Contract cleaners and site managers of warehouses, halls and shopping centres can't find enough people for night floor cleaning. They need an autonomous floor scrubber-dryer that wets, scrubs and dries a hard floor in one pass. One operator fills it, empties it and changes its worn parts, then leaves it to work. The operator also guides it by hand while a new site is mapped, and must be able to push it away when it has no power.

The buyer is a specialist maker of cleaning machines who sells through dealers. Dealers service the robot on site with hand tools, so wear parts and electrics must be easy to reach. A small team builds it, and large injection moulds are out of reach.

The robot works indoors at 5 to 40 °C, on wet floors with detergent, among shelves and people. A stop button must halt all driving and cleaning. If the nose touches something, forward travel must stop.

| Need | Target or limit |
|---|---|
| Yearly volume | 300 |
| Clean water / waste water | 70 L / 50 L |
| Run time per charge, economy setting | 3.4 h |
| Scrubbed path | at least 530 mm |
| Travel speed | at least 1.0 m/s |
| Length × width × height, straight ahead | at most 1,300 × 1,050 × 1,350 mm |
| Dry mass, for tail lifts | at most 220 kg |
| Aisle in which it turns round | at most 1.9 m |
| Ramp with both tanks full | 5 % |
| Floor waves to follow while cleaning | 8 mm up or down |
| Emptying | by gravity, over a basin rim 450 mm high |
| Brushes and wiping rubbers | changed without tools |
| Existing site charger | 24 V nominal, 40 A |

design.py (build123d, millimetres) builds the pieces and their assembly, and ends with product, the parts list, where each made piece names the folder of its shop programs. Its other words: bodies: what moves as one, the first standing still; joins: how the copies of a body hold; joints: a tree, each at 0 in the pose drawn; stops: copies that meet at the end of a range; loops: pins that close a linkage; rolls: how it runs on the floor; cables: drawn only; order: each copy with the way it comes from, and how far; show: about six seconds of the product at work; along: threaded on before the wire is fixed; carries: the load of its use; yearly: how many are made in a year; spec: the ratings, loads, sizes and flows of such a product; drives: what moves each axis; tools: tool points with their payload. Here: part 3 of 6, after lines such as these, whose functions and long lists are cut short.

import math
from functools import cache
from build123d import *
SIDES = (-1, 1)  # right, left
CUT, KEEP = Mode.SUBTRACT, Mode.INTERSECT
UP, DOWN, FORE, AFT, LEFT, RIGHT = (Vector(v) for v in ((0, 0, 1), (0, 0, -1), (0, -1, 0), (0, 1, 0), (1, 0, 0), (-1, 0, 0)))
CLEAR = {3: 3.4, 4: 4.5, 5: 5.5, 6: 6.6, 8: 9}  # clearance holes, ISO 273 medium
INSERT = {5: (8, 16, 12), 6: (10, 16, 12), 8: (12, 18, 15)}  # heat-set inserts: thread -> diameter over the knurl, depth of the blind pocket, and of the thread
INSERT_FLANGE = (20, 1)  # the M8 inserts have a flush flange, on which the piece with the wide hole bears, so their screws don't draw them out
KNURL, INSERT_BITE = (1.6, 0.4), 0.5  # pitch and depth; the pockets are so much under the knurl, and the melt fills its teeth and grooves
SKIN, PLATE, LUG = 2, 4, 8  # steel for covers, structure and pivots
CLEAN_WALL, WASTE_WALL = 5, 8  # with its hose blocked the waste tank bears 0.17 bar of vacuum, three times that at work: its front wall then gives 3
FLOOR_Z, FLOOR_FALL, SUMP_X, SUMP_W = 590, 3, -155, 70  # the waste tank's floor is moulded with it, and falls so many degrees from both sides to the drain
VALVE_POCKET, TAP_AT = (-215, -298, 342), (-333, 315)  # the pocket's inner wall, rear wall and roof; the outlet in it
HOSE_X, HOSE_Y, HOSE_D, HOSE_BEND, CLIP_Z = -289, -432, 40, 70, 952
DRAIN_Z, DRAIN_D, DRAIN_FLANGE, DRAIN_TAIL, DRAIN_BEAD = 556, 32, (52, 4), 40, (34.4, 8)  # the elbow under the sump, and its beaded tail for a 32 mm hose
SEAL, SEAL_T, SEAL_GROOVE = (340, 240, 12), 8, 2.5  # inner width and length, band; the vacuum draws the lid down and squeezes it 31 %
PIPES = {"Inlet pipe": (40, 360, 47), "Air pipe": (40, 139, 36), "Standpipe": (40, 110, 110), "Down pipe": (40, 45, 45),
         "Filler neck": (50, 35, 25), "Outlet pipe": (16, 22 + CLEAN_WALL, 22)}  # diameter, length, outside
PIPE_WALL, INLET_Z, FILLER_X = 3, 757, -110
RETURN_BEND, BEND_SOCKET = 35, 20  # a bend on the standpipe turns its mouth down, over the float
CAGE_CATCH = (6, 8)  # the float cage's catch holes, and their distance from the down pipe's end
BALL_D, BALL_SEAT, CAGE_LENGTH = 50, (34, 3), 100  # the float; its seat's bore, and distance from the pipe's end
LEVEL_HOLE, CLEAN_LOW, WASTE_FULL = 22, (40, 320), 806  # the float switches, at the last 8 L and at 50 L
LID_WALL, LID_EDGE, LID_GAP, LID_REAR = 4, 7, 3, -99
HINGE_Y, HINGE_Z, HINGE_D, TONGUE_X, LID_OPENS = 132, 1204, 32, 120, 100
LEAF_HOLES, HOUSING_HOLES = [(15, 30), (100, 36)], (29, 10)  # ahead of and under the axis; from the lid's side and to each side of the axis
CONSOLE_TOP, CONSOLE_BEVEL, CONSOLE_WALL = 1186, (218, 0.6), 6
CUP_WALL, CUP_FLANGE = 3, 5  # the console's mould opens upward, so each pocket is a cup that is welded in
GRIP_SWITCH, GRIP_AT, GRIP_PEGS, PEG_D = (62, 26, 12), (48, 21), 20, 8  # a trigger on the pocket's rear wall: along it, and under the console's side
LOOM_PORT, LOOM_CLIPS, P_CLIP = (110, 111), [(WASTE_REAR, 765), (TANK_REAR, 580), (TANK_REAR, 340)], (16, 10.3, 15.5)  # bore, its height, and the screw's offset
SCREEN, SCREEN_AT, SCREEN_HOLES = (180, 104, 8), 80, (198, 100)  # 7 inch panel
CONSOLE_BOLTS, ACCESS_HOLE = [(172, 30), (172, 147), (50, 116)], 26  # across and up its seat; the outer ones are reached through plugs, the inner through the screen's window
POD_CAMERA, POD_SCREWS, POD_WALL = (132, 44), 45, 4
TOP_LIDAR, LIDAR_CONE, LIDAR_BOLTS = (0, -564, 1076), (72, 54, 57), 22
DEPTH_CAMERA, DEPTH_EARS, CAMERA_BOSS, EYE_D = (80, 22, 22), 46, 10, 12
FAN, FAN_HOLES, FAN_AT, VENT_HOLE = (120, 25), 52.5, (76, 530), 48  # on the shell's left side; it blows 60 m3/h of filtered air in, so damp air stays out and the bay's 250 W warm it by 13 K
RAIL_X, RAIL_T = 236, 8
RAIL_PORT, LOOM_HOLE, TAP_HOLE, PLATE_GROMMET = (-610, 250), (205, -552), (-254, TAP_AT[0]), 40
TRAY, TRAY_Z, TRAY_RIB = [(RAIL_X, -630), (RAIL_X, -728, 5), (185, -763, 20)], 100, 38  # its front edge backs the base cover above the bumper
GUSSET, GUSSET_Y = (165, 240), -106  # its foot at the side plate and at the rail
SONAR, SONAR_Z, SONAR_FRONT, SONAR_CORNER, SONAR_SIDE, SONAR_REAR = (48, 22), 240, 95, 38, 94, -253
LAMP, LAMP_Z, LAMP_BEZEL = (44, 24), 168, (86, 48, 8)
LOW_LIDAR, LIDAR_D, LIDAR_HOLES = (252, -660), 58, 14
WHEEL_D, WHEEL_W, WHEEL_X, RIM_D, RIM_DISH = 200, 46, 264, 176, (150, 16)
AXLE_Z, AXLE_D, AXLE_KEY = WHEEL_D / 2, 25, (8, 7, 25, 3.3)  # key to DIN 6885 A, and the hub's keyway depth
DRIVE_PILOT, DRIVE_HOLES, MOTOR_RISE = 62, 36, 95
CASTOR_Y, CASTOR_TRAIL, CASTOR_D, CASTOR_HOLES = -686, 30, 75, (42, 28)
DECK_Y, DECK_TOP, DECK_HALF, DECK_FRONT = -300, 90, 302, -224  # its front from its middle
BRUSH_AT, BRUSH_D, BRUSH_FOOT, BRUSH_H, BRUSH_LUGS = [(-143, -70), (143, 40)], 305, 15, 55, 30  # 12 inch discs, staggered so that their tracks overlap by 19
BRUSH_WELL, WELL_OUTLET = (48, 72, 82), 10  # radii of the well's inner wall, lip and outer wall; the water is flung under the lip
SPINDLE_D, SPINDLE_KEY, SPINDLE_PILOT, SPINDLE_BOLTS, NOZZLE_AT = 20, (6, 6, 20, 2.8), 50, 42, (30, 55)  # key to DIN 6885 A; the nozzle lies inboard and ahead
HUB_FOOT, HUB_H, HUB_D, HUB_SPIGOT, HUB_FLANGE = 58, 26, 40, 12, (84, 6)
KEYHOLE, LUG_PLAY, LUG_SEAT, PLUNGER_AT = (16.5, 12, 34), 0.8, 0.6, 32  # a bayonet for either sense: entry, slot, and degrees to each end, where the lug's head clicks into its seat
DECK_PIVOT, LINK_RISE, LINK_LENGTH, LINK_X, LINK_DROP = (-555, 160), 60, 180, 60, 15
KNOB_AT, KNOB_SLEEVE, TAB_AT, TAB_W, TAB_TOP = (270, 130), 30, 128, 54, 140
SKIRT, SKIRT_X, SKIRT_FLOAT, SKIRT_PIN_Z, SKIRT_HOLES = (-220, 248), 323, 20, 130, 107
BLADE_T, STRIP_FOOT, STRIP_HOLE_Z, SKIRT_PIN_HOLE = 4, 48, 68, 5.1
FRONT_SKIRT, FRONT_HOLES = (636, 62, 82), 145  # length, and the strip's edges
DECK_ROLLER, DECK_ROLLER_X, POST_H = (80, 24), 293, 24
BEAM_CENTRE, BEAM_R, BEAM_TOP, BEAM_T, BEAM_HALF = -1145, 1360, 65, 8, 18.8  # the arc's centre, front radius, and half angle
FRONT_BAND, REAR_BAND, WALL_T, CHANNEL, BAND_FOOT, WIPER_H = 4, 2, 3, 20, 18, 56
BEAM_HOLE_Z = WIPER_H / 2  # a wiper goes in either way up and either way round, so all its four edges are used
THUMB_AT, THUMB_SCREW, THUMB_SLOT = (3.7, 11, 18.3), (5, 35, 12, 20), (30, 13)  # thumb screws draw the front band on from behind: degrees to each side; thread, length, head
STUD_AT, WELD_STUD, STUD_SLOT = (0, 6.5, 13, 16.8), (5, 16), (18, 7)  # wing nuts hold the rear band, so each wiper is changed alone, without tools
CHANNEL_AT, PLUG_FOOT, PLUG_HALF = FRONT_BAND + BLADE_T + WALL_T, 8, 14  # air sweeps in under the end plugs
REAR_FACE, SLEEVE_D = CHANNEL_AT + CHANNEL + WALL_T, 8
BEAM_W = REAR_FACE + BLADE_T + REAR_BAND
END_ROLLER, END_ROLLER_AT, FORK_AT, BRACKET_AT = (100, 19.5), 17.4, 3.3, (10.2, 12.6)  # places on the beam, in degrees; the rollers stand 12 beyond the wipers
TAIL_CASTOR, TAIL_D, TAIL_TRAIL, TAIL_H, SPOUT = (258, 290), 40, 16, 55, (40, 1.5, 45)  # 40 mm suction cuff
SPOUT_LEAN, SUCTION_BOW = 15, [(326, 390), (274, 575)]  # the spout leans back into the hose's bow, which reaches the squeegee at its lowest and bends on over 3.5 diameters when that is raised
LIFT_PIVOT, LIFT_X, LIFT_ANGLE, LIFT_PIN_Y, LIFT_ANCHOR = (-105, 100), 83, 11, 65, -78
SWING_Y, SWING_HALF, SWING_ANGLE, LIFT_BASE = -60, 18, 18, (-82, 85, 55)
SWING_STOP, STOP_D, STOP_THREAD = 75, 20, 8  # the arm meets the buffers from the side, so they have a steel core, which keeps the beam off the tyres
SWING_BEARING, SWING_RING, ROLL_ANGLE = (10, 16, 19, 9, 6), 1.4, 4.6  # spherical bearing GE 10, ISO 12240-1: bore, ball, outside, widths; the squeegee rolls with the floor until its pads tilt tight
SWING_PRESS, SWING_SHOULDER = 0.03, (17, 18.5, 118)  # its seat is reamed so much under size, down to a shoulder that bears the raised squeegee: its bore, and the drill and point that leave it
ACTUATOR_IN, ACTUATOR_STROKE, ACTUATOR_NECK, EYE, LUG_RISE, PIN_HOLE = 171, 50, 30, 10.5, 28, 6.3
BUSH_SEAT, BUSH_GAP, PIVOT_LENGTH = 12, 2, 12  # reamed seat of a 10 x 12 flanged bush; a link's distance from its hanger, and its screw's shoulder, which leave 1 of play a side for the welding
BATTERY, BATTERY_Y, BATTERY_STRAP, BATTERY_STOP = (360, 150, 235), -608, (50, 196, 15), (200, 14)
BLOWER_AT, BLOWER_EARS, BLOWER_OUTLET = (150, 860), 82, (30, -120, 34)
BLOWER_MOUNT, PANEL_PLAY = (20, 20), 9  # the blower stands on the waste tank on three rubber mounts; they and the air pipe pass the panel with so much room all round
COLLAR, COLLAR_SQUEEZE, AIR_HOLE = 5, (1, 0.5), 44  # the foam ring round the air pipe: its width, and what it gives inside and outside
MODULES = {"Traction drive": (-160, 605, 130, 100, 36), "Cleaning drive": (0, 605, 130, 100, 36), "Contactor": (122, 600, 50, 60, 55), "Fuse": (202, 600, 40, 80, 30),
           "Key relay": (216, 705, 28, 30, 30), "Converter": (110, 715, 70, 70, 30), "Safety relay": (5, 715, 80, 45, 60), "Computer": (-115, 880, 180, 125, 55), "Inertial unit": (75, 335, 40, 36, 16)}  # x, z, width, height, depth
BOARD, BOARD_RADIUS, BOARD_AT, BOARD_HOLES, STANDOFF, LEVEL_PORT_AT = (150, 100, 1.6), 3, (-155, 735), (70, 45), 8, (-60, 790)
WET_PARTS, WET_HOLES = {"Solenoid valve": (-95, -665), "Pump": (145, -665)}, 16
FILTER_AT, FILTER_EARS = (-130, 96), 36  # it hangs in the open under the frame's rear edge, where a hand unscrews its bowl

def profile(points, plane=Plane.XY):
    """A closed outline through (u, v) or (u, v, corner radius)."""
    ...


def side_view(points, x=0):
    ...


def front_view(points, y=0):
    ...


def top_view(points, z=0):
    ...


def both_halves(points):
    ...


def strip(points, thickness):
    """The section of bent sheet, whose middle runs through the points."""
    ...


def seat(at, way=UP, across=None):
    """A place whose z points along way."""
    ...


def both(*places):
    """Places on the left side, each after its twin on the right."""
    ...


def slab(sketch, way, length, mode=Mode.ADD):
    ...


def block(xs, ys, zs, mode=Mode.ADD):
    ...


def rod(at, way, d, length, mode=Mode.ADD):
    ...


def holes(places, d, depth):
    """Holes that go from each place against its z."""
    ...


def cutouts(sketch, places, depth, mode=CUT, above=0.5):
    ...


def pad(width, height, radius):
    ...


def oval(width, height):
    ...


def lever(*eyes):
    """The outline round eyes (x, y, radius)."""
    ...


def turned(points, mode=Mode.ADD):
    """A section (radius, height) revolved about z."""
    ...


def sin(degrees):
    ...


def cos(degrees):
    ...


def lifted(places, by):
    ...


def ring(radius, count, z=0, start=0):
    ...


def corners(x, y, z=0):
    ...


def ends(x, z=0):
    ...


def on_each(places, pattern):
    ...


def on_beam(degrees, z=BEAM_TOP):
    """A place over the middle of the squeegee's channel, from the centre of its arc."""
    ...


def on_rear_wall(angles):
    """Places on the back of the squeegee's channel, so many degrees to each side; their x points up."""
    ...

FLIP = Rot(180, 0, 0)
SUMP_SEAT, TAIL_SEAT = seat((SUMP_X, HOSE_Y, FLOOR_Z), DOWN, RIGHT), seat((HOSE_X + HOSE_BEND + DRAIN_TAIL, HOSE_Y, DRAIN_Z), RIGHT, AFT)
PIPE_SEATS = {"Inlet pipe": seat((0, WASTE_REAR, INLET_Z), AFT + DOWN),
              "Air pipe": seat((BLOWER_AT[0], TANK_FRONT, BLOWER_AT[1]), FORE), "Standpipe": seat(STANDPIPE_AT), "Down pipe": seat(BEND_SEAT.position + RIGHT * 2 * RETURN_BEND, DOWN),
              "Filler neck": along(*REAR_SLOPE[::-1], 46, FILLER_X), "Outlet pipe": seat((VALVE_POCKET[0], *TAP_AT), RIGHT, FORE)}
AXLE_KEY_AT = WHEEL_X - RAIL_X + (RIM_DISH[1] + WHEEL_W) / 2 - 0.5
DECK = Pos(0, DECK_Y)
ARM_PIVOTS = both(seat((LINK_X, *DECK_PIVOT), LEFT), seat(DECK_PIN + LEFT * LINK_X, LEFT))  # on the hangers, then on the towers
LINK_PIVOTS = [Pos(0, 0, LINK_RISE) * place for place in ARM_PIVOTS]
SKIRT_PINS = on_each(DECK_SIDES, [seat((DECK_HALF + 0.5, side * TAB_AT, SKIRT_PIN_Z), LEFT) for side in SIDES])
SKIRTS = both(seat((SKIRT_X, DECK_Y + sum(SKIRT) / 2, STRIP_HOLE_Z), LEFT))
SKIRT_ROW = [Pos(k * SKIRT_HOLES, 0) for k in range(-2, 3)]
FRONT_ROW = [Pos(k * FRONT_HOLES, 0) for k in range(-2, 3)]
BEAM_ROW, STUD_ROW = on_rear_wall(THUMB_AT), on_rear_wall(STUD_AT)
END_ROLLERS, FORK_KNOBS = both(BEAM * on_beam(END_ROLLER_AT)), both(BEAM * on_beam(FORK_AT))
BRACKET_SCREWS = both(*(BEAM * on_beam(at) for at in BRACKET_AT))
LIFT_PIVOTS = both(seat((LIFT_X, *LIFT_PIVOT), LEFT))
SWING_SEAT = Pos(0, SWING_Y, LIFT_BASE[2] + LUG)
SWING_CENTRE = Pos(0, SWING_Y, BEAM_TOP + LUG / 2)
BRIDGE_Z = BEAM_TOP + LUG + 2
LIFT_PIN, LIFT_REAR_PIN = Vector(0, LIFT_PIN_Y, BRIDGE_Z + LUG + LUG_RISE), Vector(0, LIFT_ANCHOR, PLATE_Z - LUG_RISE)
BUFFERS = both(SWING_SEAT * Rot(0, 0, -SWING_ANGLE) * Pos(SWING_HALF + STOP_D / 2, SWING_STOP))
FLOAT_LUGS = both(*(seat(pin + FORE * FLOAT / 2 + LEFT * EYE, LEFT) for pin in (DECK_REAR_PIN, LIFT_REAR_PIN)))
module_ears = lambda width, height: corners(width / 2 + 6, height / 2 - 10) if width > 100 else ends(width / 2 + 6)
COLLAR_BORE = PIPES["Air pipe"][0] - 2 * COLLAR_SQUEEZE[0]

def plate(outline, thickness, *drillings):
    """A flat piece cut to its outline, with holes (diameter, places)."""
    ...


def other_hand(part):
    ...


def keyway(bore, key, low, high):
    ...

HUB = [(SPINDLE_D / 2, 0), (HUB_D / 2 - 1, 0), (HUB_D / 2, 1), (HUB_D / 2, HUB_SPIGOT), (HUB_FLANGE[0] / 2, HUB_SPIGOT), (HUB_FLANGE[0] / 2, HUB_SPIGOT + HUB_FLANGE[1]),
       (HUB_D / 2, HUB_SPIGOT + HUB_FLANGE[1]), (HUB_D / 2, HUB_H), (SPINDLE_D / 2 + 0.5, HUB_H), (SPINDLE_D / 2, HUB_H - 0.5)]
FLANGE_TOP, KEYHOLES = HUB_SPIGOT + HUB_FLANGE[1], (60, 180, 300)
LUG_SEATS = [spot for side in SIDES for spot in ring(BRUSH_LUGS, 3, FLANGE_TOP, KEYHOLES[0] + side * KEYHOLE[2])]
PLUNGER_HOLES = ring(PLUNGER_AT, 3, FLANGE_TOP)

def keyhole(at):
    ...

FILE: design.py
def make_brush_hub():
    with BuildPart() as hub:
        turned(HUB)
        keyway(SPINDLE_D, SPINDLE_KEY, 0, HUB_H)
        for at in KEYHOLES:
            cutouts(keyhole(at), [Pos(0, 0, FLANGE_TOP)], HUB_FLANGE[1] + 1)
        holes(LUG_SEATS, KEYHOLE[0], LUG_SEAT)
        holes(PLUNGER_HOLES, 5, HUB_FLANGE[1] + 1)
    return hub.part


def make_skirt_rail():
    x, z, half = DECK_HALF + 0.5 - PLATE / 2, DECK_TOP + PLATE / 2, TAB_AT + TAB_W / 2
    with BuildPart() as rail:
        slab(front_view(strip([(KNOB_AT[0] - 15, z), (x, z, 1.5 * PLATE), (x, TAB_TOP)], PLATE), -half), AFT, 2 * half)
        block((x - 11, 320), (TAB_W - half, half - TAB_W), (DECK_TOP, TAB_TOP), CUT)
        block((x - 11, DECK_ROLLER_X + 11), (-20, 20), (DECK_TOP, DECK_TOP + PLATE))
        holes([Pos(KNOB_AT[0], side * KNOB_AT[1], DECK_TOP + PLATE) for side in SIDES], CLEAR[6], PLATE + 1)
        holes([DECK.inverse() * place for place in SKIRT_PINS[2:]], SKIRT_PIN_HOLE, PLATE + 1)
    return rail.part


def turned_piece(section):
    with BuildPart() as piece:
        turned(section)
    return piece.part


POST = [(4, 0), (9, 0), (9, POST_H), (4, POST_H)]  # M8


def make_roller_post():
    return turned_piece(POST)


def roller(d, height, crown, recess):
    """Runs on a 10 x 20 shoulder screw."""
    top = [(12, height), (12, height - recess), (5.1, height - recess)] if recess else [(5.1, height)]
    return [(5.1, 0), (d / 2, 0, crown), (d / 2, height, crown), *top]


DECK_ROLLER_SECTION, END_ROLLER_SECTION = roller(*DECK_ROLLER, 2, 4.5), roller(*END_ROLLER, 8, 0)


def make_deck_roller():
    return turned_piece(DECK_ROLLER_SECTION)


def make_end_roller():
    return turned_piece(END_ROLLER_SECTION)


@cache
def make_left_carrier():
    tab, outer, z = DECK_HALF + 1 + SKIN / 2, SKIRT_X - SKIN / 2, DECK_TOP - SKIN / 2
    with BuildPart() as carrier:
        slab(front_view(strip([(tab, TAB_TOP), (tab, z, 1.5 * SKIN), (outer, z, 1.5 * SKIN), (outer, STRIP_FOOT)], SKIN), SKIRT[0]), AFT, SKIRT[1] - SKIRT[0])
        edges = [SKIRT[0] - 1, *(side * TAB_AT + end * TAB_W / 2 for side in SIDES for end in SIDES), SKIRT[1] + 1]
        for between in zip(edges[::2], edges[1::2]):
            block((290, tab + 5), between, (STRIP_FOOT, TAB_TOP + 1), CUT)
        block((290, 330), (190, SKIRT[1]), (DECK_TOP - 2.5 * SKIN, DECK_TOP), CUT)  # room for the wheel
        cutouts(oval(SKIRT_FLOAT + 6, 7), [seat((tab + SKIN / 2, side * TAB_AT, SKIRT_PIN_Z - SKIRT_FLOAT / 2), LEFT, UP) for side in SIDES], SKIN + 1)
        holes(on_each([DECK.inverse() * SKIRTS[1]], SKIRT_ROW), CLEAR[4], SKIN + 1)
    return carrier.part


def make_right_carrier():
    return other_hand(make_left_carrier())


def band(length, low, high, hole_z):
    return profile([(i * length / 2, z - hole_z, 2) for i, z in ((-1, low), (1, low), (1, high), (-1, high))])


def make_skirt_blade():
    return plate(band(SKIRT[1] - SKIRT[0], BRUSH_FOOT, DECK_TOP - 4, STRIP_HOLE_Z), BLADE_T, (CLEAR[5], SKIRT_ROW))


def make_skirt_strip():
    return plate(band(SKIRT[1] - SKIRT[0], STRIP_FOOT, DECK_TOP - 3, STRIP_HOLE_Z), PLATE, (4, SKIRT_ROW))


def make_front_blade():
    return plate(band(FRONT_SKIRT[0], BRUSH_FOOT, FRONT_SKIRT[2], STRIP_HOLE_Z + 3), BLADE_T, (CLEAR[5], FRONT_ROW))


def make_front_strip():
    return plate(band(*FRONT_SKIRT, STRIP_HOLE_Z + 3), PLATE, (CLEAR[5], FRONT_ROW))


# ---------------------------------------------------------------- squeegee; the beam's pieces lie about the centre of its arc

# Layers from the front: offset from the front face, thickness, lower edge, half angle, hole for the thumb screws; the last two have slots
LAYERS = {"Front band": (0, FRONT_BAND, BAND_FOOT, BEAM_HALF - 0.2, 5), "Front wiper": (FRONT_BAND, BLADE_T, 0, BEAM_HALF, CLEAR[6]), "Front wall": (FRONT_BAND + BLADE_T, WALL_T, BAND_FOOT, BEAM_HALF - 0.2, 6),
          "Rear wall": (CHANNEL_AT + CHANNEL, WALL_T, BAND_FOOT, BEAM_HALF - 0.2, 6), "Rear wiper": (BEAM_W - REAR_BAND - BLADE_T, BLADE_T, 0, BEAM_HALF, None),
          "Rear band": (BEAM_W - REAR_BAND, REAR_BAND, BAND_FOOT, BEAM_HALF - 0.2, None)}
BEAM_UNDER = BEAM_TOP - BEAM_T


def arc_band(inner, outer, half, z):
    with BuildSketch(Plane.XY.offset(z)) as sketch:
        Circle(outer)
        Circle(inner, mode=CUT)
        Polygon((0, 0), (2 * outer * sin(half), 2 * outer * cos(half)), (-2 * outer * sin(half), 2 * outer * cos(half)), align=None, mode=KEEP)
    return sketch.sketch


def beam_layer(name):
    offset_, thickness, foot, half, hole = LAYERS[name]
    with BuildPart() as layer:
        slab(arc_band(BEAM_R + offset_, BEAM_R + offset_ + thickness, half, foot), UP, (BEAM_UNDER if "wall" in name else WIPER_H) - foot)
        if hole:
            holes(BEAM_ROW, hole, REAR_FACE + 1)
        else:
            for slot, row in ((THUMB_SLOT, BEAM_ROW), (STUD_SLOT, STUD_ROW)):
                cutouts(Rot(0, 0, 90) * oval(*slot), lifted(row, BEAM_W - REAR_FACE), BEAM_W)
        if name == "Front wiper":  # notches in both edges let the water in
            cutouts(pad(12, 4, 1), on_each(on_rear_wall([2.4 * k for k in range(5)]), ends(BEAM_HOLE_Z)), BEAM_W)
    return layer.part


def make_front_band():
    return beam_layer("Front band")


def make_front_wiper():
    return beam_layer("Front wiper")


def make_front_wall():
    return beam_layer("Front wall")


def make_rear_wall():
    return beam_layer("Rear wall")


def make_rear_wiper():
    return beam_layer("Rear wiper")


def make_rear_band():
    return beam_layer("Rear band")


def make_beam():
    with BuildPart() as beam:
        slab(arc_band(BEAM_R, BEAM_R + BEAM_W, BEAM_HALF - 0.2, BEAM_UNDER), UP, BEAM_T)
        rod(on_beam(0, BEAM_UNDER).position, UP, SPOUT[0] + 12, BEAM_T)
        cutouts(pad(30, CHANNEL, 5), [on_beam(0)], BEAM_T + 1)
        holes(both(on_beam(END_ROLLER_AT), on_beam(FORK_AT)), 8, BEAM_T + 1)
        holes(both(*map(on_beam, BRACKET_AT)), 6, BEAM_T + 1)
    return beam.part


def make_spout():
    d, wall, length = SPOUT
    with BuildPart() as spout:
        turned([(d / 2 - wall, -d), (d / 2, -d), (d / 2, length), (d / 2 - wall, length)])
        split(bisect_by=Plane((0, 0, 0), z_dir=(0, -sin(SPOUT_LEAN), cos(SPOUT_LEAN))))
    return spout.part


def make_end_plug():  # pushed up between the walls, it snaps onto the last sleeve
    with BuildPart() as plug_:
        block((PLUG_FOOT - BEAM_HOLE_Z, BEAM_UNDER - BEAM_HOLE_Z), (-PLUG_HALF, PLUG_HALF), (0, CHANNEL))
        block((0, BEAM_UNDER), (0.8 - SLEEVE_D / 2, SLEEVE_D / 2 - 0.8), (0, CHANNEL), CUT)
        Hole(SLEEVE_D / 2)
    return plug_.part


@cache
def make_left_castor_bracket():
    (x, y), z = TAIL_CASTOR, BEAM_TOP + PLATE / 2
    with BuildPart() as bracket:
        slab(side_view(strip([(y + 20, z), (181, z, 1.5 * PLATE), (181, 108)], PLATE), 220), LEFT, 110)
        slab(top_view([(276, 170), (320, 170), (320, 216, 8), (x + 16, y + 16, 12), (x - 16, y + 16, 12), (230, 200, 6), (276, 200, 3)]), UP, 120, KEEP)
        holes(lifted(BRACKET_SCREWS[1::2], PLATE), CLEAR[6], PLATE + 1)
        holes([Pos(x, y, BEAM_TOP + PLATE)], 8, PLATE + 1)
    return bracket.part


def make_right_castor_bracket():
    return other_hand(make_left_castor_bracket())


BEARING_MOUTH, BEARING_SEAT = SWING_CENTRE * Pos(0, 0, LUG / 2), (SWING_BEARING[2] - SWING_PRESS, (LUG + SWING_BEARING[4]) / 2)


def make_swing_arm():
    x, y, _ = FORK_KNOBS[1].position
    w, (bore, drill, point) = SWING_HALF, SWING_SHOULDER
    with BuildPart() as arm:
        slab(top_view(both_halves([(w, SWING_Y - w, w - 2), (w, 125, 60), (x + 20, y - 26, 15), (x + 20, y + 18, 8), (32, y + 18, 8), (32, y - 30, 20)]), BEAM_TOP), UP, LUG)
        holes([BEARING_MOUTH], *BEARING_SEAT)
        with Locations(BEARING_MOUTH * Pos(0, 0, -BEARING_SEAT[1])):
            CounterSinkHole(bore / 2, drill / 2, LUG, point)
        cutouts(oval(49, CLEAR[8]), [place * Pos(0, 20, LUG) * Rot(0, 0, 90) for place in FORK_KNOBS], LUG + 1)
    return arm.part


def make_lift_cheek():
    (y, z), (front, rear, floor) = LIFT_PIVOT, LIFT_BASE
    return plate(profile([(y - 15, z + 15, 13), (y - 15, z - 12, 13), (front - 6, floor, 10), (rear, floor), (rear, BRIDGE_Z), (30, BRIDGE_Z, 20), (y + 14, z + 15, 20)]), LUG, (BUSH_SEAT, [Pos(y, z)]))


def make_lift_base():
    front, rear, floor = LIFT_BASE
    return plate(top_view(both_halves([(LIFT_X + BUSH_GAP, front), (LIFT_X + BUSH_GAP, rear)]), floor), LUG, (8, [SWING_SEAT]), (STOP_THREAD, BUFFERS))


def make_lift_bridge():
    return plate(top_view(both_halves([(LIFT_X + BUSH_GAP + LUG, 2 * LIFT_PIN_Y - LIFT_BASE[1]), (LIFT_X + BUSH_GAP + LUG, LIFT_BASE[1])]), BRIDGE_Z), LUG)


# ---------------------------------------------------------------- standard parts

CAP_HEAD = {3: (5.5, 2.5), 4: (7, 3), 5: (8.5, 4), 6: (10, 5), 8: (13, 6)}  # head and key
BUTTON_HEAD = {3: (5.7, 2), 4: (7.6, 2.5), 5: (9.5, 3), 6: (10.5, 4), 8: (14, 5)}
SHOULDER_HEAD = {6: (5, 9.5, 3.9, 2.4, 10, 4.5, 3), 10: (8, 13, 6.25, 2.8, 16, 7, 5)}  # thread, its length, neck, its length, head, its height, key


def hexagon(across, z=0):
    with BuildSketch(Plane.XY.offset(z)) as sketch:
        RegularPolygon(across / 2, 6, major_radius=False)
    return sketch.sketch


def shank(d, length):
    return [(0, -length), (0.4 * d, -length), (d / 2, 0.1 * d - length), (d / 2, 0)]


def socket_screw(section, key, depth):
    with BuildPart() as screw:
        turned(section)
        slab(hexagon(key, section[-1][1]), DOWN, depth, CUT)
    return screw.part


def cap_screw(d, length):  # ISO 4762
    head, key = CAP_HEAD[d]
    return socket_screw([*shank(d, length), (head / 2, 0), (head / 2, 0.9 * d), (0.45 * head, d), (0, d)], key, 0.55 * d)


def washer_screw(d, length, washer):
    with BuildPart() as screw:
        add(cap_screw(d, length))
        rod((0, 0, 0), DOWN, 3 * d, washer)
    return screw.part


def button_screw(d, length):  # ISO 7380
    head, key = BUTTON_HEAD[d]
    return socket_screw([*shank(d, length), (head / 2, 0), (head / 2, 0.1 * d), (0.44 * head, 0.28 * d), (0.23 * head + 0.3, 0.55 * d), (0, 0.55 * d)], key, 0.33 * d)


def shoulder_screw(d, length):  # ISO 7379
    m, long, neck, neck_long, head, high, key = SHOULDER_HEAD[d]
    return socket_screw([*shank(m, long)[:3], (m / 2, -neck_long), (neck / 2, -neck_long), (neck / 2, 0), (d / 2, 0), (d / 2, length), (head / 2, length), (head / 2, length + high - 0.5),
                         (head / 2 - 0.5, length + high), (0, length + high)], key, 0.6 * high)


def tapping_screw(d, length):
    r, high = 0.945 * d, 0.83 * d
    with BuildPart() as screw:
        turned([(0, -length), (0.1 * d, -length), (d / 2, 0.8 * d - length), (d / 2, 0), (r, 0), (r, 0.58 * high), (0.67 * r, high), (0, high)])
        with Locations((0, 0, high)), PolarLocations(0, 2, angular_range=180):
            Box(d, 0.25 * d, high, mode=CUT)
    return screw.part


def nut(d, across, height, collar=0):
    with BuildPart() as piece:
        slab(hexagon(across), UP, height)
        rod((0, 0, 0), UP, 0.94 * across, height + collar)
        Hole(d / 2)
    return piece.part


def sleeve(bore, d, length):
    return turned_piece([(bore / 2, 0), (d / 2, 0), (d / 2, length), (bore / 2, length)])


@cache
def insert(thread):
    """Its round end leads it into the pocket; the knurl holds it against turning, two grooves against pulling."""
    d, length, depth = INSERT[thread]
    teeth, root, knurled = round(math.pi * d / KNURL[0]), d / 2 - 1.5 * KNURL[1], length - d / 2
    with BuildPart() as piece:
        with BuildSketch():
            Polygon(*[Vector(d / 2 - KNURL[1] * (k % 2), 0).rotate(Axis.Z, 180 * k / teeth) for k in range(2 * teeth)], align=None)
        extrude(amount=-knurled)
        add([Pos(0, 0, -1 - k * knurled / 4) * sleeve(d / 2, 2 * d, 2) for k in (1, 3)], mode=CUT)
        turned([(0, 0), (root, 0), (root, 1 - length, root - 0.5), (0, 1 - length)])
        if thread == 8:
            rod((0, 0, 0), DOWN, *INSERT_FLANGE)
        holes([Pos()], thread, depth)
    return piece.part


def make_pod_insert():
    return turned_piece([(1.5, 0), (2, 0), (2, -POD_WALL), (1.5, -POD_WALL)])


def make_bush():
    return turned_piece([(5.03, 1), (9, 1), (9, 0), (BUSH_SEAT / 2, 0), (BUSH_SEAT / 2, -5.2), (BUSH_SEAT / 2 - 0.5, -6), (5.03, -6)])

def make_swing_bearing():
    _, ball, d, _, width = SWING_BEARING
    with BuildPart() as outer:
        Cylinder(d / 2, width)
        chamfer(outer.edges().filter_by(GeomType.CIRCLE), 0.3)
        Sphere(ball / 2 + 0.02, mode=CUT)
    return outer.part


def make_swing_ball():
    bore, ball, _, width, _ = SWING_BEARING
    with BuildPart() as inner:
        Sphere(ball / 2)
        Cylinder(ball, width, mode=KEEP)
        Hole(bore / 2 + 0.01)
    return inner.part


def make_locating_pin():
    with BuildPart() as pin:
        turned([(0, 6), (3, 6), (3, 0), (5, 0), (5, -13), (2, -21), (0, -21)])
        slab(hexagon(13), DOWN, 1.5)
    return pin.part


def make_thumb_screw():
    d, length, head, high = THUMB_SCREW
    with BuildPart() as screw:
        turned([*shank(d, length), (head / 2, 0), (head / 2, high, 1), (0, high)])
        holes(ring(head / 2 + 0.3, 12, high), 1.6, 0.6 * high)  # knurl
    return screw.part


def make_weld_stud():  # ISO 13918 PT
    d, length = WELD_STUD
    return turned_piece([(0, 0), (0.65 * d, 0), (0.65 * d, 1), (d / 2, 1), (d / 2, length - 0.5), (d / 2 - 0.5, length), (0, length)])


def make_wing_nut():  # DIN 315, M5
    with BuildPart() as piece:
        turned([(0, 0), (5, 0), (4, 6.5), (0, 6.5)])
        for side in SIDES:
            slab(front_view([(side * 3, 1), (side * 6, 1), (side * 12.5, 7, 3), (side * 12.5, 13, 3), (side * 6, 13, 3), (side * 3, 6)], -1), AFT, 2)
        Hole(WELD_STUD[0] / 2)
    return piece.part


def make_blower_mount():
    d, height = BLOWER_MOUNT
    return turned_piece([*shank(6, 10), (d / 2, 0), (d / 2, height), (3, height), (3, height - 6), (0, height - 6)])


def parallel_key(width, height, length, _):
    with BuildPart() as key:
        extrude(oval(length, width), height)
    return key.part


def key_seat(d, key, z):
    """Where a key lies in its shaft."""
    return Pos(d / 2 + key[3] - 0.3 - key[1], 0, z) * Rot(0, 90, 0)


def star_knob(d, thread, stud):
    """To DIN 6336; without a stud it has a threaded bush."""
    height = 0.65 * d
    with BuildPart() as knob:
        with BuildSketch(Plane.XY.offset(height / 2)) as star:
            Circle(d / 2)
            with PolarLocations(0.56 * d, 7):
                Circle(0.15 * d, mode=CUT)
            fillet(star.vertices(), 0.06 * d)
        extrude(amount=height / 2)
        turned([(0, 0), (d / 2 + 1, 0), (d / 2 + 1, 0.8 * height), (d / 4, height), (0, height)], KEEP)
        rod((0, 0, 0), UP, thread + 6, height / 2)
        rod((0, 0, -stud), UP, thread, stud or 13, Mode.ADD if stud else CUT)
    return knob.part


def make_buffer():
    return socket_screw([*shank(STOP_THREAD, LUG), (STOP_D / 2, 0), (STOP_D / 2, 15, 2), (0, 15)], 5, 5)


def make_standoff():
    with BuildPart() as standoff:
        slab(hexagon(5.5), UP, STANDOFF)
        rod((0, 0, 0), DOWN, 3, 6)
        holes([Pos(0, 0, STANDOFF)], 3, 6)
    return standoff.part


def make_loom_clip():
    bore, height, screw = P_CLIP
    with BuildPart() as clip:
        rod((0, -6, height), AFT, 2 * height, 12)
        slab(top_view([(0, -6), (screw + 6, -6, 4), (screw + 6, 6, 4), (0, 6)]), UP, 1.8)
        rod((0, -6, height), AFT, bore, 12, CUT)
        holes([Pos(screw, 0, 1.8)], 5.3, 2)
    return clip.part


def make_hose_band():
    r = HOSE_D / 2 - 0.4
    with BuildPart() as band_:
        add(sleeve(2 * r, 2 * r + 2.4, 12))
        for side in SIDES:
            block((side * 5, side * 6.2), (r - 0.5, r + 7), (3, 9))  # tabs for the pliers
    return band_.part


def grommet(hole, wall):
    r, lip = hole / 2, 2 if hole > 20 else 1
    return turned_piece([(r - 3, 2), (r + 3, 2, 1), (r + 3, 0), (r, 0), (r, -wall), (r + lip, -wall), (r + lip - 1, -wall - 2), (r - 3, -wall - 2)])


# ---------------------------------------------------------------- bought drives

GEARBOX, DRIVE_LENGTH, BRUSH_MOTOR = 52, 190, (104, 135)
BRAKE_SEAT, BRAKE_LEVER, BRAKE_LUG, BRAKE_THROW = Pos(0, MOTOR_RISE, -DRIVE_LENGTH) * FLIP, 125, (12, 20, 30), 25  # the hand release: its length, its stop lugs, and the degrees that it turns either way
HUB_SEAT = WHEEL_X - RAIL_X + RIM_DISH[1]
AXLE_END, SPINDLE_END = WHEEL_X - RAIL_X + WHEEL_W - 1, HUB_FOOT + 1 - DECK_TOP


def make_drive_case():
    with BuildPart() as case:
        slab(pad(96, 96, 12), DOWN, GEARBOX)
        slab(lever((0, 0, 46), (0, MOTOR_RISE, 50)), DOWN, GEARBOX)
        rod((0, 0, 0), UP, DRIVE_PILOT, RAIL_T - 1)
        rod((0, MOTOR_RISE, -GEARBOX), DOWN, 92, 100)  # motor
        rod((0, MOTOR_RISE, -GEARBOX), DOWN, 84, DRIVE_LENGTH - GEARBOX)  # brake and encoder
        block((40, 58), (MOTOR_RISE - 14, MOTOR_RISE + 14), (-140, -100))  # plugs
        holes([Pos(0, 0, RAIL_T)], 30.1, 40)
        holes(corners(DRIVE_HOLES, DRIVE_HOLES), 8, 16)
        holes([BRAKE_SEAT], 12.06, 16)
        room = stop_sector(BRAKE_LUG[0] - 0.2, BRAKE_LUG[1] + 0.2, BRAKE_LUG[2] + 2 * BRAKE_THROW + 0.4)
        add([BRAKE_SEAT * Pos(0, 0, -5) * Rot(0, 0, turn) * room for turn in (0, 180)], mode=CUT)
    return case.part


def make_brake_lever():  # reached under the frame's rear edge; its cam holds the brake off, so that the robot is pushed without power
    with BuildPart() as handle:
        slab(Pos(0, 0, 0.2) * lever((0, 0, 22), (BRAKE_LEVER, 0, 8)), UP, PLATE)
        rod((0, 0, 0.2), DOWN, 12, 16)
        add([Pos(0, 0, -4.8) * Rot(0, 0, turn) * stop_sector(*BRAKE_LUG) for turn in (0, 180)])
    return handle.part


def make_drive_shaft():
    with BuildPart() as shaft:
        turned([(0, RAIL_T - 39.9), (15, RAIL_T - 39.9), (15, HUB_SEAT), (AXLE_D / 2 - 0.01, HUB_SEAT), (AXLE_D / 2 - 0.01, AXLE_END - 1), (AXLE_D / 2 - 1, AXLE_END), (0, AXLE_END)])
        add(key_seat(AXLE_D, AXLE_KEY, AXLE_KEY_AT) * parallel_key(*AXLE_KEY), mode=CUT)
        holes([Pos(0, 0, AXLE_END)], 8, 19)
    return shaft.part


def make_brush_motor():
    d, height = BRUSH_MOTOR
    with BuildPart() as case:
        turned([(0, -PLATE + 0.5), (SPINDLE_PILOT / 2, -PLATE + 0.5), (SPINDLE_PILOT / 2, 0), (d / 2, 0), (d / 2, 48), (d / 2 - 3, 48), (d / 2 - 3, height - 22), (d / 2, height - 22), (d / 2, height, 6), (0, height)])
        block((-14, 14), (-d / 2 - 12, 0), (70, 100))  # plug
        rod((0, 0, -PLATE), UP, 26.1, 34, CUT)
        holes([place * FLIP for place in ring(SPINDLE_BOLTS, 4, start=45)], 6, 14)
    return case.part


SPINDLE_KEY_SEAT = key_seat(SPINDLE_D, SPINDLE_KEY, SPINDLE_END + 12)


def make_brush_spindle():
    top = HUB_FOOT + HUB_H - DECK_TOP
    with BuildPart() as shaft:
        turned([(0, SPINDLE_END), (SPINDLE_D / 2 - 0.6, SPINDLE_END), (SPINDLE_D / 2 - 0.01, SPINDLE_END + 0.6), (SPINDLE_D / 2 - 0.01, top), (13, top), (13, 29.9), (0, 29.9)])
        add(SPINDLE_KEY_SEAT * parallel_key(*SPINDLE_KEY), mode=CUT)
        holes([Pos(0, 0, SPINDLE_END) * FLIP], 6, 16)
    return shaft.part


def make_brush():  # lifted and turned the way that it runs, it drops out of its hub
    r, tufts, back, head = BRUSH_D / 2, BRUSH_H - 20, BRUSH_H - LUG_PLAY, BRUSH_H + HUB_FLANGE[1] - LUG_SEAT
    neck, rim = KEYHOLE[1] / 2 - 0.2, KEYHOLE[0] / 2 - 0.25
    (inner, lip, outer), floor = BRUSH_WELL, tufts + 6
    with BuildPart() as brush:
        turned([(outer + 2, 0), (r, 0), (r - 10, tufts), (r - 7, tufts), (r - 7, back, 5), (lip, back), (lip, back - 3), (outer, back - 3), (outer, floor), (inner, floor), (inner - 2, back),
                (HUB_D / 2 + 0.2, back), (HUB_D / 2 + 0.2, tufts), (outer + 6, tufts)])
        holes(ring(outer - WELL_OUTLET / 2 + 0.5, 6, floor), WELL_OUTLET, 7)  # the water leaves the well inside the ring of tufts
        for lug in ring(BRUSH_LUGS, 3, start=KEYHOLES[0]):
            add(lug * turned_piece([(0, back), (neck, back), (neck, head), (rim - LUG_SEAT, head), (rim, head + LUG_SEAT), (rim, head + 2.5), (rim - 1, head + 3.5), (0, head + 3.5)]))
    return brush.part


def make_plunger():  # its ball presses the brush down into its seats
    return turned_piece([(0, -LUG_PLAY), (1.3, -LUG_PLAY, 0.75), (1.3, 0), (2.5, 0), (2.5, 12), (0, 12)])


GEAR_CASE, GLAND = ACTUATOR_NECK + 30, Pos(-34, 0, ACTUATOR_NECK - 11)


def make_actuator():
    """The rear pin is the origin, and the motor lies at -x."""
    with BuildPart() as housing:
        slab(Pos(-19, 0, ACTUATOR_NECK) * oval(82, 44), UP, GEAR_CASE - ACTUATOR_NECK)
        block((-10, 10), (-10, 10), (0, ACTUATOR_NECK))
        rod((0, -10, 0), AFT, 20, 20)
        rod((0, 0, GEAR_CASE), UP, 33, ACTUATOR_IN - GEAR_CASE - 17)
        rod((0, 0, ACTUATOR_IN - 31), UP, 36, 14)
        rod((-38, 0, GEAR_CASE), UP, 34, 58)
        rod(GLAND.position, UP, 10, 11)
        rod((0, 0, GEAR_CASE - 2), UP, 20.3, ACTUATOR_IN, CUT)
        rod((0, -10, 0), AFT, 6.4, 20, CUT)
    return housing.part


def make_actuator_rod():
    with BuildPart() as ram:
        turned([(0, GEAR_CASE), (10, GEAR_CASE), (10, ACTUATOR_IN + 8), (8, ACTUATOR_IN + 10), (0, ACTUATOR_IN + 10)])
        rod((0, -11, ACTUATOR_IN), AFT, 6.4, 22, CUT)
    return ram.part


# ---------------------------------------------------------------- castors

CASTOR_GAP, CASTOR_W, RACE = 14, 22, 16


def make_castor_plate():
    with BuildPart() as head:
        slab(pad(2 * CASTOR_HOLES[0] + 20, 2 * CASTOR_HOLES[1] + 20, 8), DOWN, PLATE)
        turned([(0, -PLATE), (27, -PLATE), (27, -9), (8, -9), (8, -RACE - 2), (12, -RACE - 2), (12, -RACE - 5), (0, -RACE - 5)])  # race and king pin
        holes(corners(*CASTOR_HOLES), CLEAR[8], PLATE + 1)
    return head.part


def make_castor_fork():
    drop, reach = CASTOR_D / 2 - TRAY_Z, CASTOR_GAP / 2 + CASTOR_W
    with BuildPart() as fork:
        turned([(0, -9.1), (30, -9.1, 3), (30, -RACE - 7), (0, -RACE - 7)])
        slab(side_view([(24, -RACE), (-28, -RACE), (-CASTOR_TRAIL - 15, drop - 14, 10), (-CASTOR_TRAIL + 15, drop - 14, 10)], 0.3 - CASTOR_GAP / 2), LEFT, CASTOR_GAP - 0.6)
        rod((-reach, -CASTOR_TRAIL, drop), LEFT, 12, 2 * reach)
        for side in SIDES:
            rod((side * (reach - 2.8), -CASTOR_TRAIL, drop), side * LEFT, 20, 2.8)
        turned([(0, -9), (8.1, -9), (8.1, -RACE - 1.9), (12.1, -RACE - 1.9), (12.1, -RACE - 5.1), (0, -RACE - 5.1)], CUT)
    return fork.part


def make_castor_wheel():
    low, high = CASTOR_GAP / 2, CASTOR_GAP / 2 + CASTOR_W
    return turned_piece([(6.05, low), (CASTOR_D / 2, low, 4), (CASTOR_D / 2, high, 6), (24, high), (22, high - 3), (6.05, high - 3)])


def make_tail_stem():
    return turned_piece([(0, 40), (4, 40), (4, 0), (13, 0), (13, -4), (4, -4), (4, -8), (7, -8), (7, -10), (0, -10)])


def make_tail_fork():
    drop = TAIL_D / 2 - TAIL_H
    with BuildPart() as fork:
        slab(side_view([(-14, -4.1), (16, -4.1), (TAIL_TRAIL + 8, drop - 7, 5), (TAIL_TRAIL - 8, drop - 7, 5), (-14, -13)], -12), LEFT, 24)
        block((-9.5, 9.5), (-20, 40), (-TAIL_H, -7.9), CUT)
        rod((-12, TAIL_TRAIL, drop), LEFT, 6, 24)
        holes([Pos(0, 0, -4)], 8.2, 5)
    return fork.part


def make_tail_wheel():
    return turned_piece([(3.05, -9.2), (TAIL_D / 2, -9.2, 4), (TAIL_D / 2, 9.2, 4), (3.05, 9.2)])


# ---------------------------------------------------------------- water and air

HOSE_CUFFS = [(883, 21), (911, 20), (914, 18), (982, 20), (985, 21), (1037, 19), (1040, 21), (1044, 19), (1052, 0)]  # from this height, this radius
HOSE_PITCH = 6


def make_drain_hose():
    r, bore = HOSE_D / 2, DRAIN_D / 2 - 0.4
    level = DRAIN_Z + HOSE_BEND
    upright, bend = Pos(HOSE_X, HOSE_Y), Axis((HOSE_X + HOSE_BEND, HOSE_Y, level), FORE)
    ribs = [(radius, level + HOSE_PITCH * (k + at)) for k in range(int((HOSE_CUFFS[0][0] - level) / HOSE_PITCH)) for radius, at in ((r - 2.5, 0), (r, 0.4), (r, 0.6))]
    cuffs = [(radius, z) for (low, radius), (high, _) in zip(HOSE_CUFFS, HOSE_CUFFS[1:]) for z in (low, high)]
    top = HOSE_CUFFS[-1][0]
    rib, wall = upright * Pos(0, 0, level - 1) * sleeve(2 * r - 6, 2 * r, 2), upright * Pos(0, 0, level) * sleeve(2 * bore, 2 * r - 5, 1)
    with BuildPart() as hose:
        add(upright * turned_piece([(bore, level), *ribs, (r - 2.5, HOSE_CUFFS[0][0]), *cuffs, (0, top), (0, top - 4), (bore, top - 4)]))
        revolve(wall.faces().sort_by(Axis.Z)[0], bend, 90)
        add([rib.rotate(bend, math.degrees(k * HOSE_PITCH / HOSE_BEND)) for k in range(1, int(math.pi / 2 * HOSE_BEND / HOSE_PITCH))])
        add(TAIL_SEAT * Pos(0, 0, 1) * sleeve(2 * bore, HOSE_D, DRAIN_TAIL - 1))
    return hose.part


def make_drain_elbow():  # spin-welded under the sump, with its mouth a little under the floor; the hose's band lies behind the bead
    r, bore, (flange, thick), (bead, bead_long) = DRAIN_D / 2, DRAIN_D / 2 - PIPE_WALL, DRAIN_FLANGE, DRAIN_BEAD
    radius, drop = SUMP_X - TAIL_SEAT.position.X, FLOOR_Z - DRAIN_Z
    tail = [(bore, 0), (r, 0), (r, DRAIN_TAIL - bead_long), (bead / 2, DRAIN_TAIL - bead_long + 0.5), (bead / 2, DRAIN_TAIL - bead_long + 2), (r - 0.8, DRAIN_TAIL), (bore, DRAIN_TAIL)]
    with BuildPart() as elbow:
        turned([(bore, 1 - WASTE_WALL), (r, 1 - WASTE_WALL), (r, 0), (flange / 2, 0), (flange / 2, thick), (r, thick), (r, drop - radius), (bore, drop - radius)])
        revolve(elbow.faces().sort_by(Axis.Z)[-1], Axis((radius, 0, drop - radius), AFT), 90)
        add(seat((radius, 0, drop), LEFT) * turned_piece(tail))
    return elbow.part


def make_filler_cap():  # 0.8 tight on its neck
    d, _, top = PIPES["Filler neck"]
    r, depth, vent = d / 2 - 0.4, 19, 2
    return turned_piece([(r, top - depth), (d / 2 + 4, top - depth), (d / 2 + 4, top + 4, 3), (vent / 2, top + 4), (vent / 2, top), (r, top)])


INLET_END = PIPE_SEATS["Inlet pipe"] * Pos(0, 0, PIPES["Inlet pipe"][2] - PIPES["Inlet pipe"][1]) * FLIP
ELBOW_BEND, ELBOW_SOCKET, ELBOW_NOSE = 30, 25, 15


def make_inlet_elbow():  # turns the jet down into the basket; 0.8 tight on its pipe
    d, bend = PIPES["Inlet pipe"][0], Axis((0, -ELBOW_BEND, 0), LEFT)
    with BuildPart() as elbow:
        add(Pos(0, 0, -ELBOW_SOCKET) * sleeve(d - 0.8, d + 8, ELBOW_SOCKET))
        revolve(elbow.faces().sort_by(Axis.Z)[-1], bend, 90)
        add(sleeve(d - 0.8, d + 8, ELBOW_NOSE).rotate(bend, 90))
    return elbow.part


def make_level_seal():
    r = LEVEL_HOLE / 2
    return turned_piece([(r - 3, 3), (r + 3, 3, 1), (r + 3, 0), (r, 0), (r, -11), (r - 1, -13), (r - 3, -13)])


def make_level_switch():  # its nut draws a cone into the seal, which swells behind the wall
    with BuildPart() as switch:
        turned([(0, 16), (5, 16), (5, 3), (8.4, 3), (8.4, -14), (5, -18), (5, -28), (7.5, -28), (7.5, -76, 3), (0, -76)])
        slab(hexagon(22, 3), UP, 7)
    return switch.part


def make_tap():
    out, (d, _, stub) = VALVE_POCKET[0] - TAP_HOLE[0], PIPES["Outlet pipe"]
    with BuildPart() as tap:
        slab(hexagon(26, 6), UP, 14)  # compression nut
        rod((0, 0, 20), UP, 22, out - 9)
        rod((0, 0, out), FORE, 10, 46)  # spout, down through the top plate
        rod((0, 0, out), AFT, 8, 17)
        block((-32, 6), (14, 17), (out - 6, out + 6))  # lever
        rod((0, 0, 0), UP, d - 0.04, stub, CUT)
        rod((0, 0, 0), UP, 9, out + 4, CUT)
        rod((0, 0, out), FORE, 7, 46, CUT)
    return tap.part


def wet_part(section, port_z):
    with BuildPart() as unit:
        turned(section)
        rod((0, -section[1][0] - 12, port_z), AFT, 10, 2 * section[1][0] + 24)
        holes([place * FLIP for place in ends(WET_HOLES)], 4, 10)
    return unit.part


WET_PORT, FILTER_PORT = 40, (40, 18)


def make_filter():
    with BuildPart() as strainer:
        turned([(0, 0), (28, 0), (28, 36), (31, 36), (31, 48), (26, 48), (26, 100, 10), (0, 100)])
        extrude(oval(2 * FILTER_EARS + 12, 16), 3)
        rod((0, -FILTER_PORT[0], FILTER_PORT[1]), AFT, 10, 2 * FILTER_PORT[0])
        holes(ends(FILTER_EARS, 3), CLEAR[4], 4)
    return strainer.part


def make_solenoid_valve():
    return wet_part([(0, 0), (22, 0), (22, 50), (16, 50), (16, 86, 2), (0, 86)], WET_PORT)


def make_pump():
    return wet_part([(0, 0), (32, 0), (32, 58), (26, 58), (26, 135, 4), (0, 135)], WET_PORT)


def make_nozzle():
    with BuildPart() as nozzle:
        turned([(0, -10), (5, -10), (5, 6), (4.5, 6), (4.5, 18), (5.3, 18), (4, 26), (0, 26)])
        slab(hexagon(14), UP, 6)
        Hole(3)
    return nozzle.part


def make_blower():
    with BuildPart() as blower:
        turned([(0, 0), (72, 0), (72, 62, 6), (46, 62), (46, 128, 8), (0, 128)])
        for ear in ring(BLOWER_EARS, 3):
            rod(ear.position, UP, 24, 3)
        x, end, z = BLOWER_OUTLET
        rod((x, 0, z), FORE, 30, -end)
        rod((x, -74, z), FORE, 56, 28)  # muffler
        rod(BLOWER_OUTLET, AFT, 27, 60, CUT)
        rod((0, 0, 0), UP, AIR_HOLE, 28, CUT)
        rod((0, 0, 0), UP, COLLAR_BORE + 2 * (COLLAR - COLLAR_SQUEEZE[1]), SEAL_T, CUT)
        holes(ring(BLOWER_EARS, 3, 3), CLEAR[6], 4)
    return blower.part


def make_return_bend():
    d = PIPES["Standpipe"][0]
    socket = turned_piece([(d / 2 - 1, 0), (d / 2, 0), (d / 2, -BEND_SOCKET), (d / 2 + 4, -BEND_SOCKET), (d / 2 + 4, 3), (d / 2 - 1, 3)])
    with BuildPart() as bend:
        with BuildSketch():
            Circle(d / 2)
            Circle(d / 2 - PIPE_WALL, mode=CUT)
        revolve(axis=Axis((-RETURN_BEND, 0, 0), FORE), revolution_arc=180)
        add([socket, Pos(-2 * RETURN_BEND, 0) * socket])
    return bend.part


def make_float_cage():  # it hangs under the down pipe: rising water or foam lifts the ball into the seat, and the suction holds it there
    r, (catch, at), (bore, high), room = PIPES["Down pipe"][0] / 2 + 0.1, CAGE_CATCH, BALL_SEAT, BALL_D / 2 + 0.6
    with BuildPart() as cage:
        turned([(r, -15), (r + 4, -15), (r + 4, -4), (room + 3, 0), (room + 3, CAGE_LENGTH + 3, 3), (0, CAGE_LENGTH + 3), (0, CAGE_LENGTH), (room, CAGE_LENGTH), (room, high), (bore / 2, high), (bore / 2, 0.1), (r, 0.1)])
        with Locations((0, 0, CAGE_LENGTH / 2 + 4)), PolarLocations(room, 6):
            Box(12, 18, CAGE_LENGTH - 8, mode=CUT)
        add([place * Solid.make_cone(catch / 2 - 0.1, 1.6, 1.3) for place in both(seat((r + 0.4, 0, -at), RIGHT))])  # the pips hold it on
    return cage.part


def make_float_ball():
    with BuildPart() as ball:
        Sphere(BALL_D / 2)
        Sphere(BALL_D / 2 - 1, mode=CUT)
    return ball.part


# ---------------------------------------------------------------- supply, controls, sensors and lamps

TERMINAL_X = 130


def make_battery():
    with BuildPart() as battery:
        extrude(pad(*BATTERY[:2], 8), BATTERY[2])
        fillet(battery.edges().group_by(Axis.Z)[-1], 6)
        for side in SIDES:
            rod((side * TERMINAL_X, 50, BATTERY[2]), UP, 22, 14)
    return battery.part


def module(name):
    _, _, width, height, depth = MODULES[name]
    with BuildPart() as box:
        extrude(pad(width, height, 3), depth)
        extrude(pad(width + 22, height, 3), 2)
        if width > 100:
            with Locations((0, 0, depth)), GridLocations(10, 0, int(width / 10) - 1, 1):
                Box(5, height, 12, mode=CUT)  # cooling fins
        for side in SIDES:
            block((-0.3 * width, 0.3 * width), (side * height / 2, side * (height / 2 + 6)), (4, 15))  # plugs
        holes(lifted(module_ears(width, height), 2), CLEAR[4], 3)
    return box.part


def make_low_lidar():
    r = LIDAR_D / 2
    with BuildPart() as lidar:
        turned([(0, 0), (r, 0), (r, 16), (r - 1, 17), (r - 1.5, 44, 4), (0, 44)])
        holes([place * FLIP for place in ends(LIDAR_HOLES)], 4, 8)
    return lidar.part


def make_top_lidar():
    foot, top, height = LIDAR_CONE
    with BuildPart() as lidar:
        turned([(0, 0), (foot / 2, 0, 1), (top / 2, height, 3), (0, height)])
        holes([place * FLIP for place in ends(LIDAR_BOLTS)], 4, 8)
    return lidar.part


def make_depth_camera():
    width, high, deep = DEPTH_CAMERA
    with BuildPart() as camera:
        slab(pad(width, high, 3), DOWN, deep)
        cutouts(pad(2 * DEPTH_EARS + 8, 9, 3), [Pos(0, 0, -CAMERA_BOSS)], 3, Mode.ADD, 0)
        holes([Pos(x, 0) for x in (-28, -4, 28)], 14, 0.8)
        holes(ends(DEPTH_EARS), 2.5, deep + 1)
    return camera.part


def make_colour_camera():
    return turned_piece([(0, 1.5), (7.5, 1.5, 1), (7.5, 0), (EYE_D / 2, 0), (EYE_D / 2, -13), (0, -13)])


def make_side_camera():
    with BuildPart() as camera:
        extrude(pad(*POD_CAMERA, 8), 3)
        extrude(pad(70, 22, 4), -14)
        extrude(oval(78, 26), 4.5)
        holes([Pos(x, 0, 4.5) for x in (-26, 0, 26)], 15, 0.8)
        holes(ends(POD_CAMERA[0] / 2 - 20, 3), 4, 1)
        holes(ends(POD_CAMERA[0] / 2 - 8, 3), CLEAR[3], 4)
    return camera.part


def clip_in(width, height, wall, depth):
    """An oval body with a barb at each side, for a cut-out in a wall."""
    slab(oval(width, height), DOWN, depth)
    for side in SIDES:
        barb = [(side * (height / 2 - 1), -wall - 0.1), (side * (height / 2 + 0.7), -wall - 0.1), (side * (height / 2 - 1), -wall - 7)]
        slab(side_view(barb, -5), LEFT, 10)


SONAR_EYES = ends(13, 1.5)


def make_sonar():
    with BuildPart() as sonar:
        extrude(oval(SONAR[0] + 6, SONAR[1] + 5), 1.5)
        clip_in(*SONAR, SKIN, 16)
    return sonar.part


def make_lamp():
    with BuildPart() as lamp:
        extrude(oval(LAMP[0] + 2, LAMP[1] + 2), 3)
        fillet(lamp.edges().group_by(Axis.Z)[-1], 2)
        clip_in(*LAMP, 2, 16)
    return lamp.part


def light_strip(length):
    return plate(pad(length, 10, 1), 2.5)


def panel_stem(depth):
    """The M22 barrel of a panel fitting, and the contacts behind it."""
    return [(11, 0), (11, -14), (10, -14), (10, -depth), (0, -depth)]


def make_beacon_base():
    return turned_piece([(0, 6), (37, 6, 2), (38, 0), *panel_stem(16)])


def make_beacon_lens():
    return turned_piece([(33, 6), (35, 6), (35, 34, 3), (0, 34), (0, 32), (33, 32)])


STOP_TRAVEL = 5


def make_stop_body():
    return turned_piece([(0, -2), (9.1, -2), (9.1, 11), (14.75, 11, 1.2), (14.75, 0.8), (30, 0.8), (30, 0), *panel_stem(40)])


def make_stop_head():
    return turned_piece([(0, STOP_TRAVEL - 2), (9, STOP_TRAVEL - 2), (9, 20), (20, 20, 1.5), (20, 39, 9), (0, 39)])


def make_key_switch():
    with BuildPart() as switch:
        turned([(0, 9), (15, 9, 1.5), (15, 0), *panel_stem(36)])
        slab(side_view(both_halves([(4, 9), (4, 18), (12, 22, 3), (12, 38, 6)]), -1), LEFT, 2)
    return switch.part


def make_reverse_switch():
    with BuildPart() as switch:
        turned([(0, 9), (15, 9, 1.5), (15, 0), *panel_stem(36)])
        slab(Pos(0, 0, 9) * pad(7, 26, 3), UP, 14)
    return switch.part


def make_dial():
    return turned_piece([(0, 24), (17, 24, 5), (18, 0), *panel_stem(15)])


def make_screen():
    with BuildPart() as screen:
        extrude(pad(SCREEN_HOLES[0] + 16, SCREEN_HOLES[1] + 22, 8), 4)
        extrude(pad(SCREEN[0] - 1, SCREEN[1] - 1, SCREEN[2]), -24)
        cutouts(pad(154, 86, 1), [Pos(0, 0, 4)], 0.6)
        holes(corners(SCREEN_HOLES[0] / 2, SCREEN_HOLES[1] / 2, 4), 3.4, 5)
    return screen.part


def make_grip_switch():
    r = PEG_D / 2 - 0.1
    peg = turned_piece([(0, 0), (r, 0), (r, -CUP_WALL - 0.1), (r + 0.6, -CUP_WALL - 0.1), (r - 1, -CUP_WALL - 4), (r - 1.6, -CUP_WALL - 4), (r - 1.6, -1), (0, -1)])
    with BuildPart() as grip:
        extrude(pad(*GRIP_SWITCH[:2], 8), GRIP_SWITCH[2])
        fillet(grip.edges().group_by(Axis.Z)[-1], 4)
        add([place * peg for place in ends(GRIP_PEGS)])
    return grip.part


def make_vent_plug():
    return turned_piece([(0, 3), (7.5, 3, 1.5), (7.5, 0), (4.9, 0), (4.9, -CONSOLE_WALL - 0.2), (5.5, -CONSOLE_WALL - 0.2), (4, -CONSOLE_WALL - 4), (3, -CONSOLE_WALL - 4), (3, 1), (0, 1)])


def make_access_plug():
    r = ACCESS_HOLE / 2
    return turned_piece([(0, 2), (r + 2, 2, 1), (r + 2, 0), (r, 0), (r, -CONSOLE_WALL), (r + 0.8, -CONSOLE_WALL), (r - 1, -CONSOLE_WALL - 3), (r - 3, -CONSOLE_WALL - 3), (r - 3, 0), (0, 0)])


def make_fan():
    side, depth = FAN
    with BuildPart() as fan:
        for z in (0, depth - 4):
            slab(Pos(0, 0, z) * pad(side, side, 6), UP, 4)
        rod((0, 0, 0), UP, side - 0.4, depth)
        rod((0, 0, 0), UP, side - 4.4, depth, CUT)
        for corner in corners(FAN_HOLES, FAN_HOLES):
            rod(corner.position, UP, 9, depth)
        rod((0, 0, 0.5), UP, 42, depth - 0.5)
        with Locations((0, 0, depth - 1.7)), PolarLocations(0, 2, angular_range=180):
            Box(side - 2, 4.4, 3.4)
        with Locations((0, 0, 11)), PolarLocations(36, 7):
            Box(38, 24, 1.2, rotation=(38, 0, 0))
        holes(corners(FAN_HOLES, FAN_HOLES, depth), 4.3, depth)
    return fan.part


def make_charge_socket():
    return turned_piece([(10, 2), (21, 2), (21, 0), (15, 0), (15, -14), (13, -14), (13, -32), (0, -32), (0, -16), (10, -16)])


HINGE_LEAF, HINGE_LENGTH, HINGE_STOP = 6, 36, (6, 13, 60)  # the stop is a sector cast on the leaf: radii and degrees; 100 N on the open lid's edge shears it with 38 MPa


def stop_sector(inner, outer, degrees):
    """It hangs under the hinge's axis."""
    return Rot(0, 0, -90 - degrees / 2) * revolve(front_view([(inner, 0), (outer, 0), (outer, 5), (inner, 5)]), Axis.Z, degrees, mode=Mode.PRIVATE)


@cache
def make_left_leaf():
    with BuildPart() as leaf:
        slab(lever((0, 0, HINGE_D / 2 - 1), *((-ahead, -down, 8) for ahead, down in LEAF_HOLES)), UP, HINGE_LEAF)
        rod((0, 0, -LID_WALL), UP, 9.8, LID_WALL)
        rod((0, 0, 0), UP, 8, HINGE_LENGTH - 4)
        add(Pos(0, 0, HINGE_LEAF) * stop_sector(*HINGE_STOP))
        screws = [Pos(-ahead, -down, HINGE_LEAF) for ahead, down in LEAF_HOLES]
        holes(screws, CLEAR[5], HINGE_LEAF + 1)
        holes(screws, 10, 3)
    return leaf.part


def make_right_leaf():
    return other_hand(make_left_leaf())

def make_hinge_housing():
    r, foot, face = HINGE_D / 2, CONSOLE_TOP - HINGE_Z, HINGE_LEAF + 0.3
    with BuildPart() as housing:
        slab(top_view(both_halves([(r, foot), (r, r, 12)]), face), UP, HINGE_LENGTH - face)
        rod((0, 0, 0), UP, 8.06, HINGE_LENGTH - 3.7, CUT)
        add(Pos(0, 0, face) * stop_sector(HINGE_STOP[0] - 0.1, HINGE_STOP[1] + 0.1, HINGE_STOP[2] + 2 * LID_OPENS + 0.4), mode=CUT)
        screws = [seat((side * HOUSING_HOLES[1], r, HOUSING_HOLES[0]), AFT) for side in SIDES]
        holes(screws, CLEAR[5], r - foot + 1)
        holes(screws, 9.5, r - foot - 6)
    return housing.part


# ---------------------------------------------------------------- the copies of each piece; the right one comes before the left


def uprights(inner, thickness, at=(0, 0), across=AFT):
    """For a flat piece that stands along the robot at each side."""
    return [seat((x, *at), LEFT, across) for x in (-inner - thickness, inner)]


def bushed(pivots, gap=BUSH_GAP):
    return [place * FLIP for place in lifted(pivots, gap)]


def under(places, thickness):
    """For the nuts on the far side."""
    return [place * FLIP for place in lifted(places, -thickness)]


HANGER_PIVOTS, TOWER_PIVOTS = ARM_PIVOTS[:2] + LINK_PIVOTS[:2] + LIFT_PIVOTS, ARM_PIVOTS[2:] + LINK_PIVOTS[2:]
SLIDE_PAD, WHEEL_WASHER, HUB_WASHER, EYE_PIN = (30, 40, 0.8), 5, 4, 30
PLACES = {
    "Rail": uprights(RAIL_X, RAIL_T),
    "Deck hanger": uprights(LINK_X - LUG, LUG),
    "Lift hanger": uprights(LIFT_X - LUG, LUG),
    "Float lug": FLOAT_LUGS,
    "Actuator lug": both(seat(LIFT_PIN + LEFT * EYE, LEFT) * Rot(0, 0, 180)),
    "Side gusset": [seat((0, GUSSET_Y - PLATE, 0), AFT, RIGHT), seat((0, GUSSET_Y, 0), FORE)],
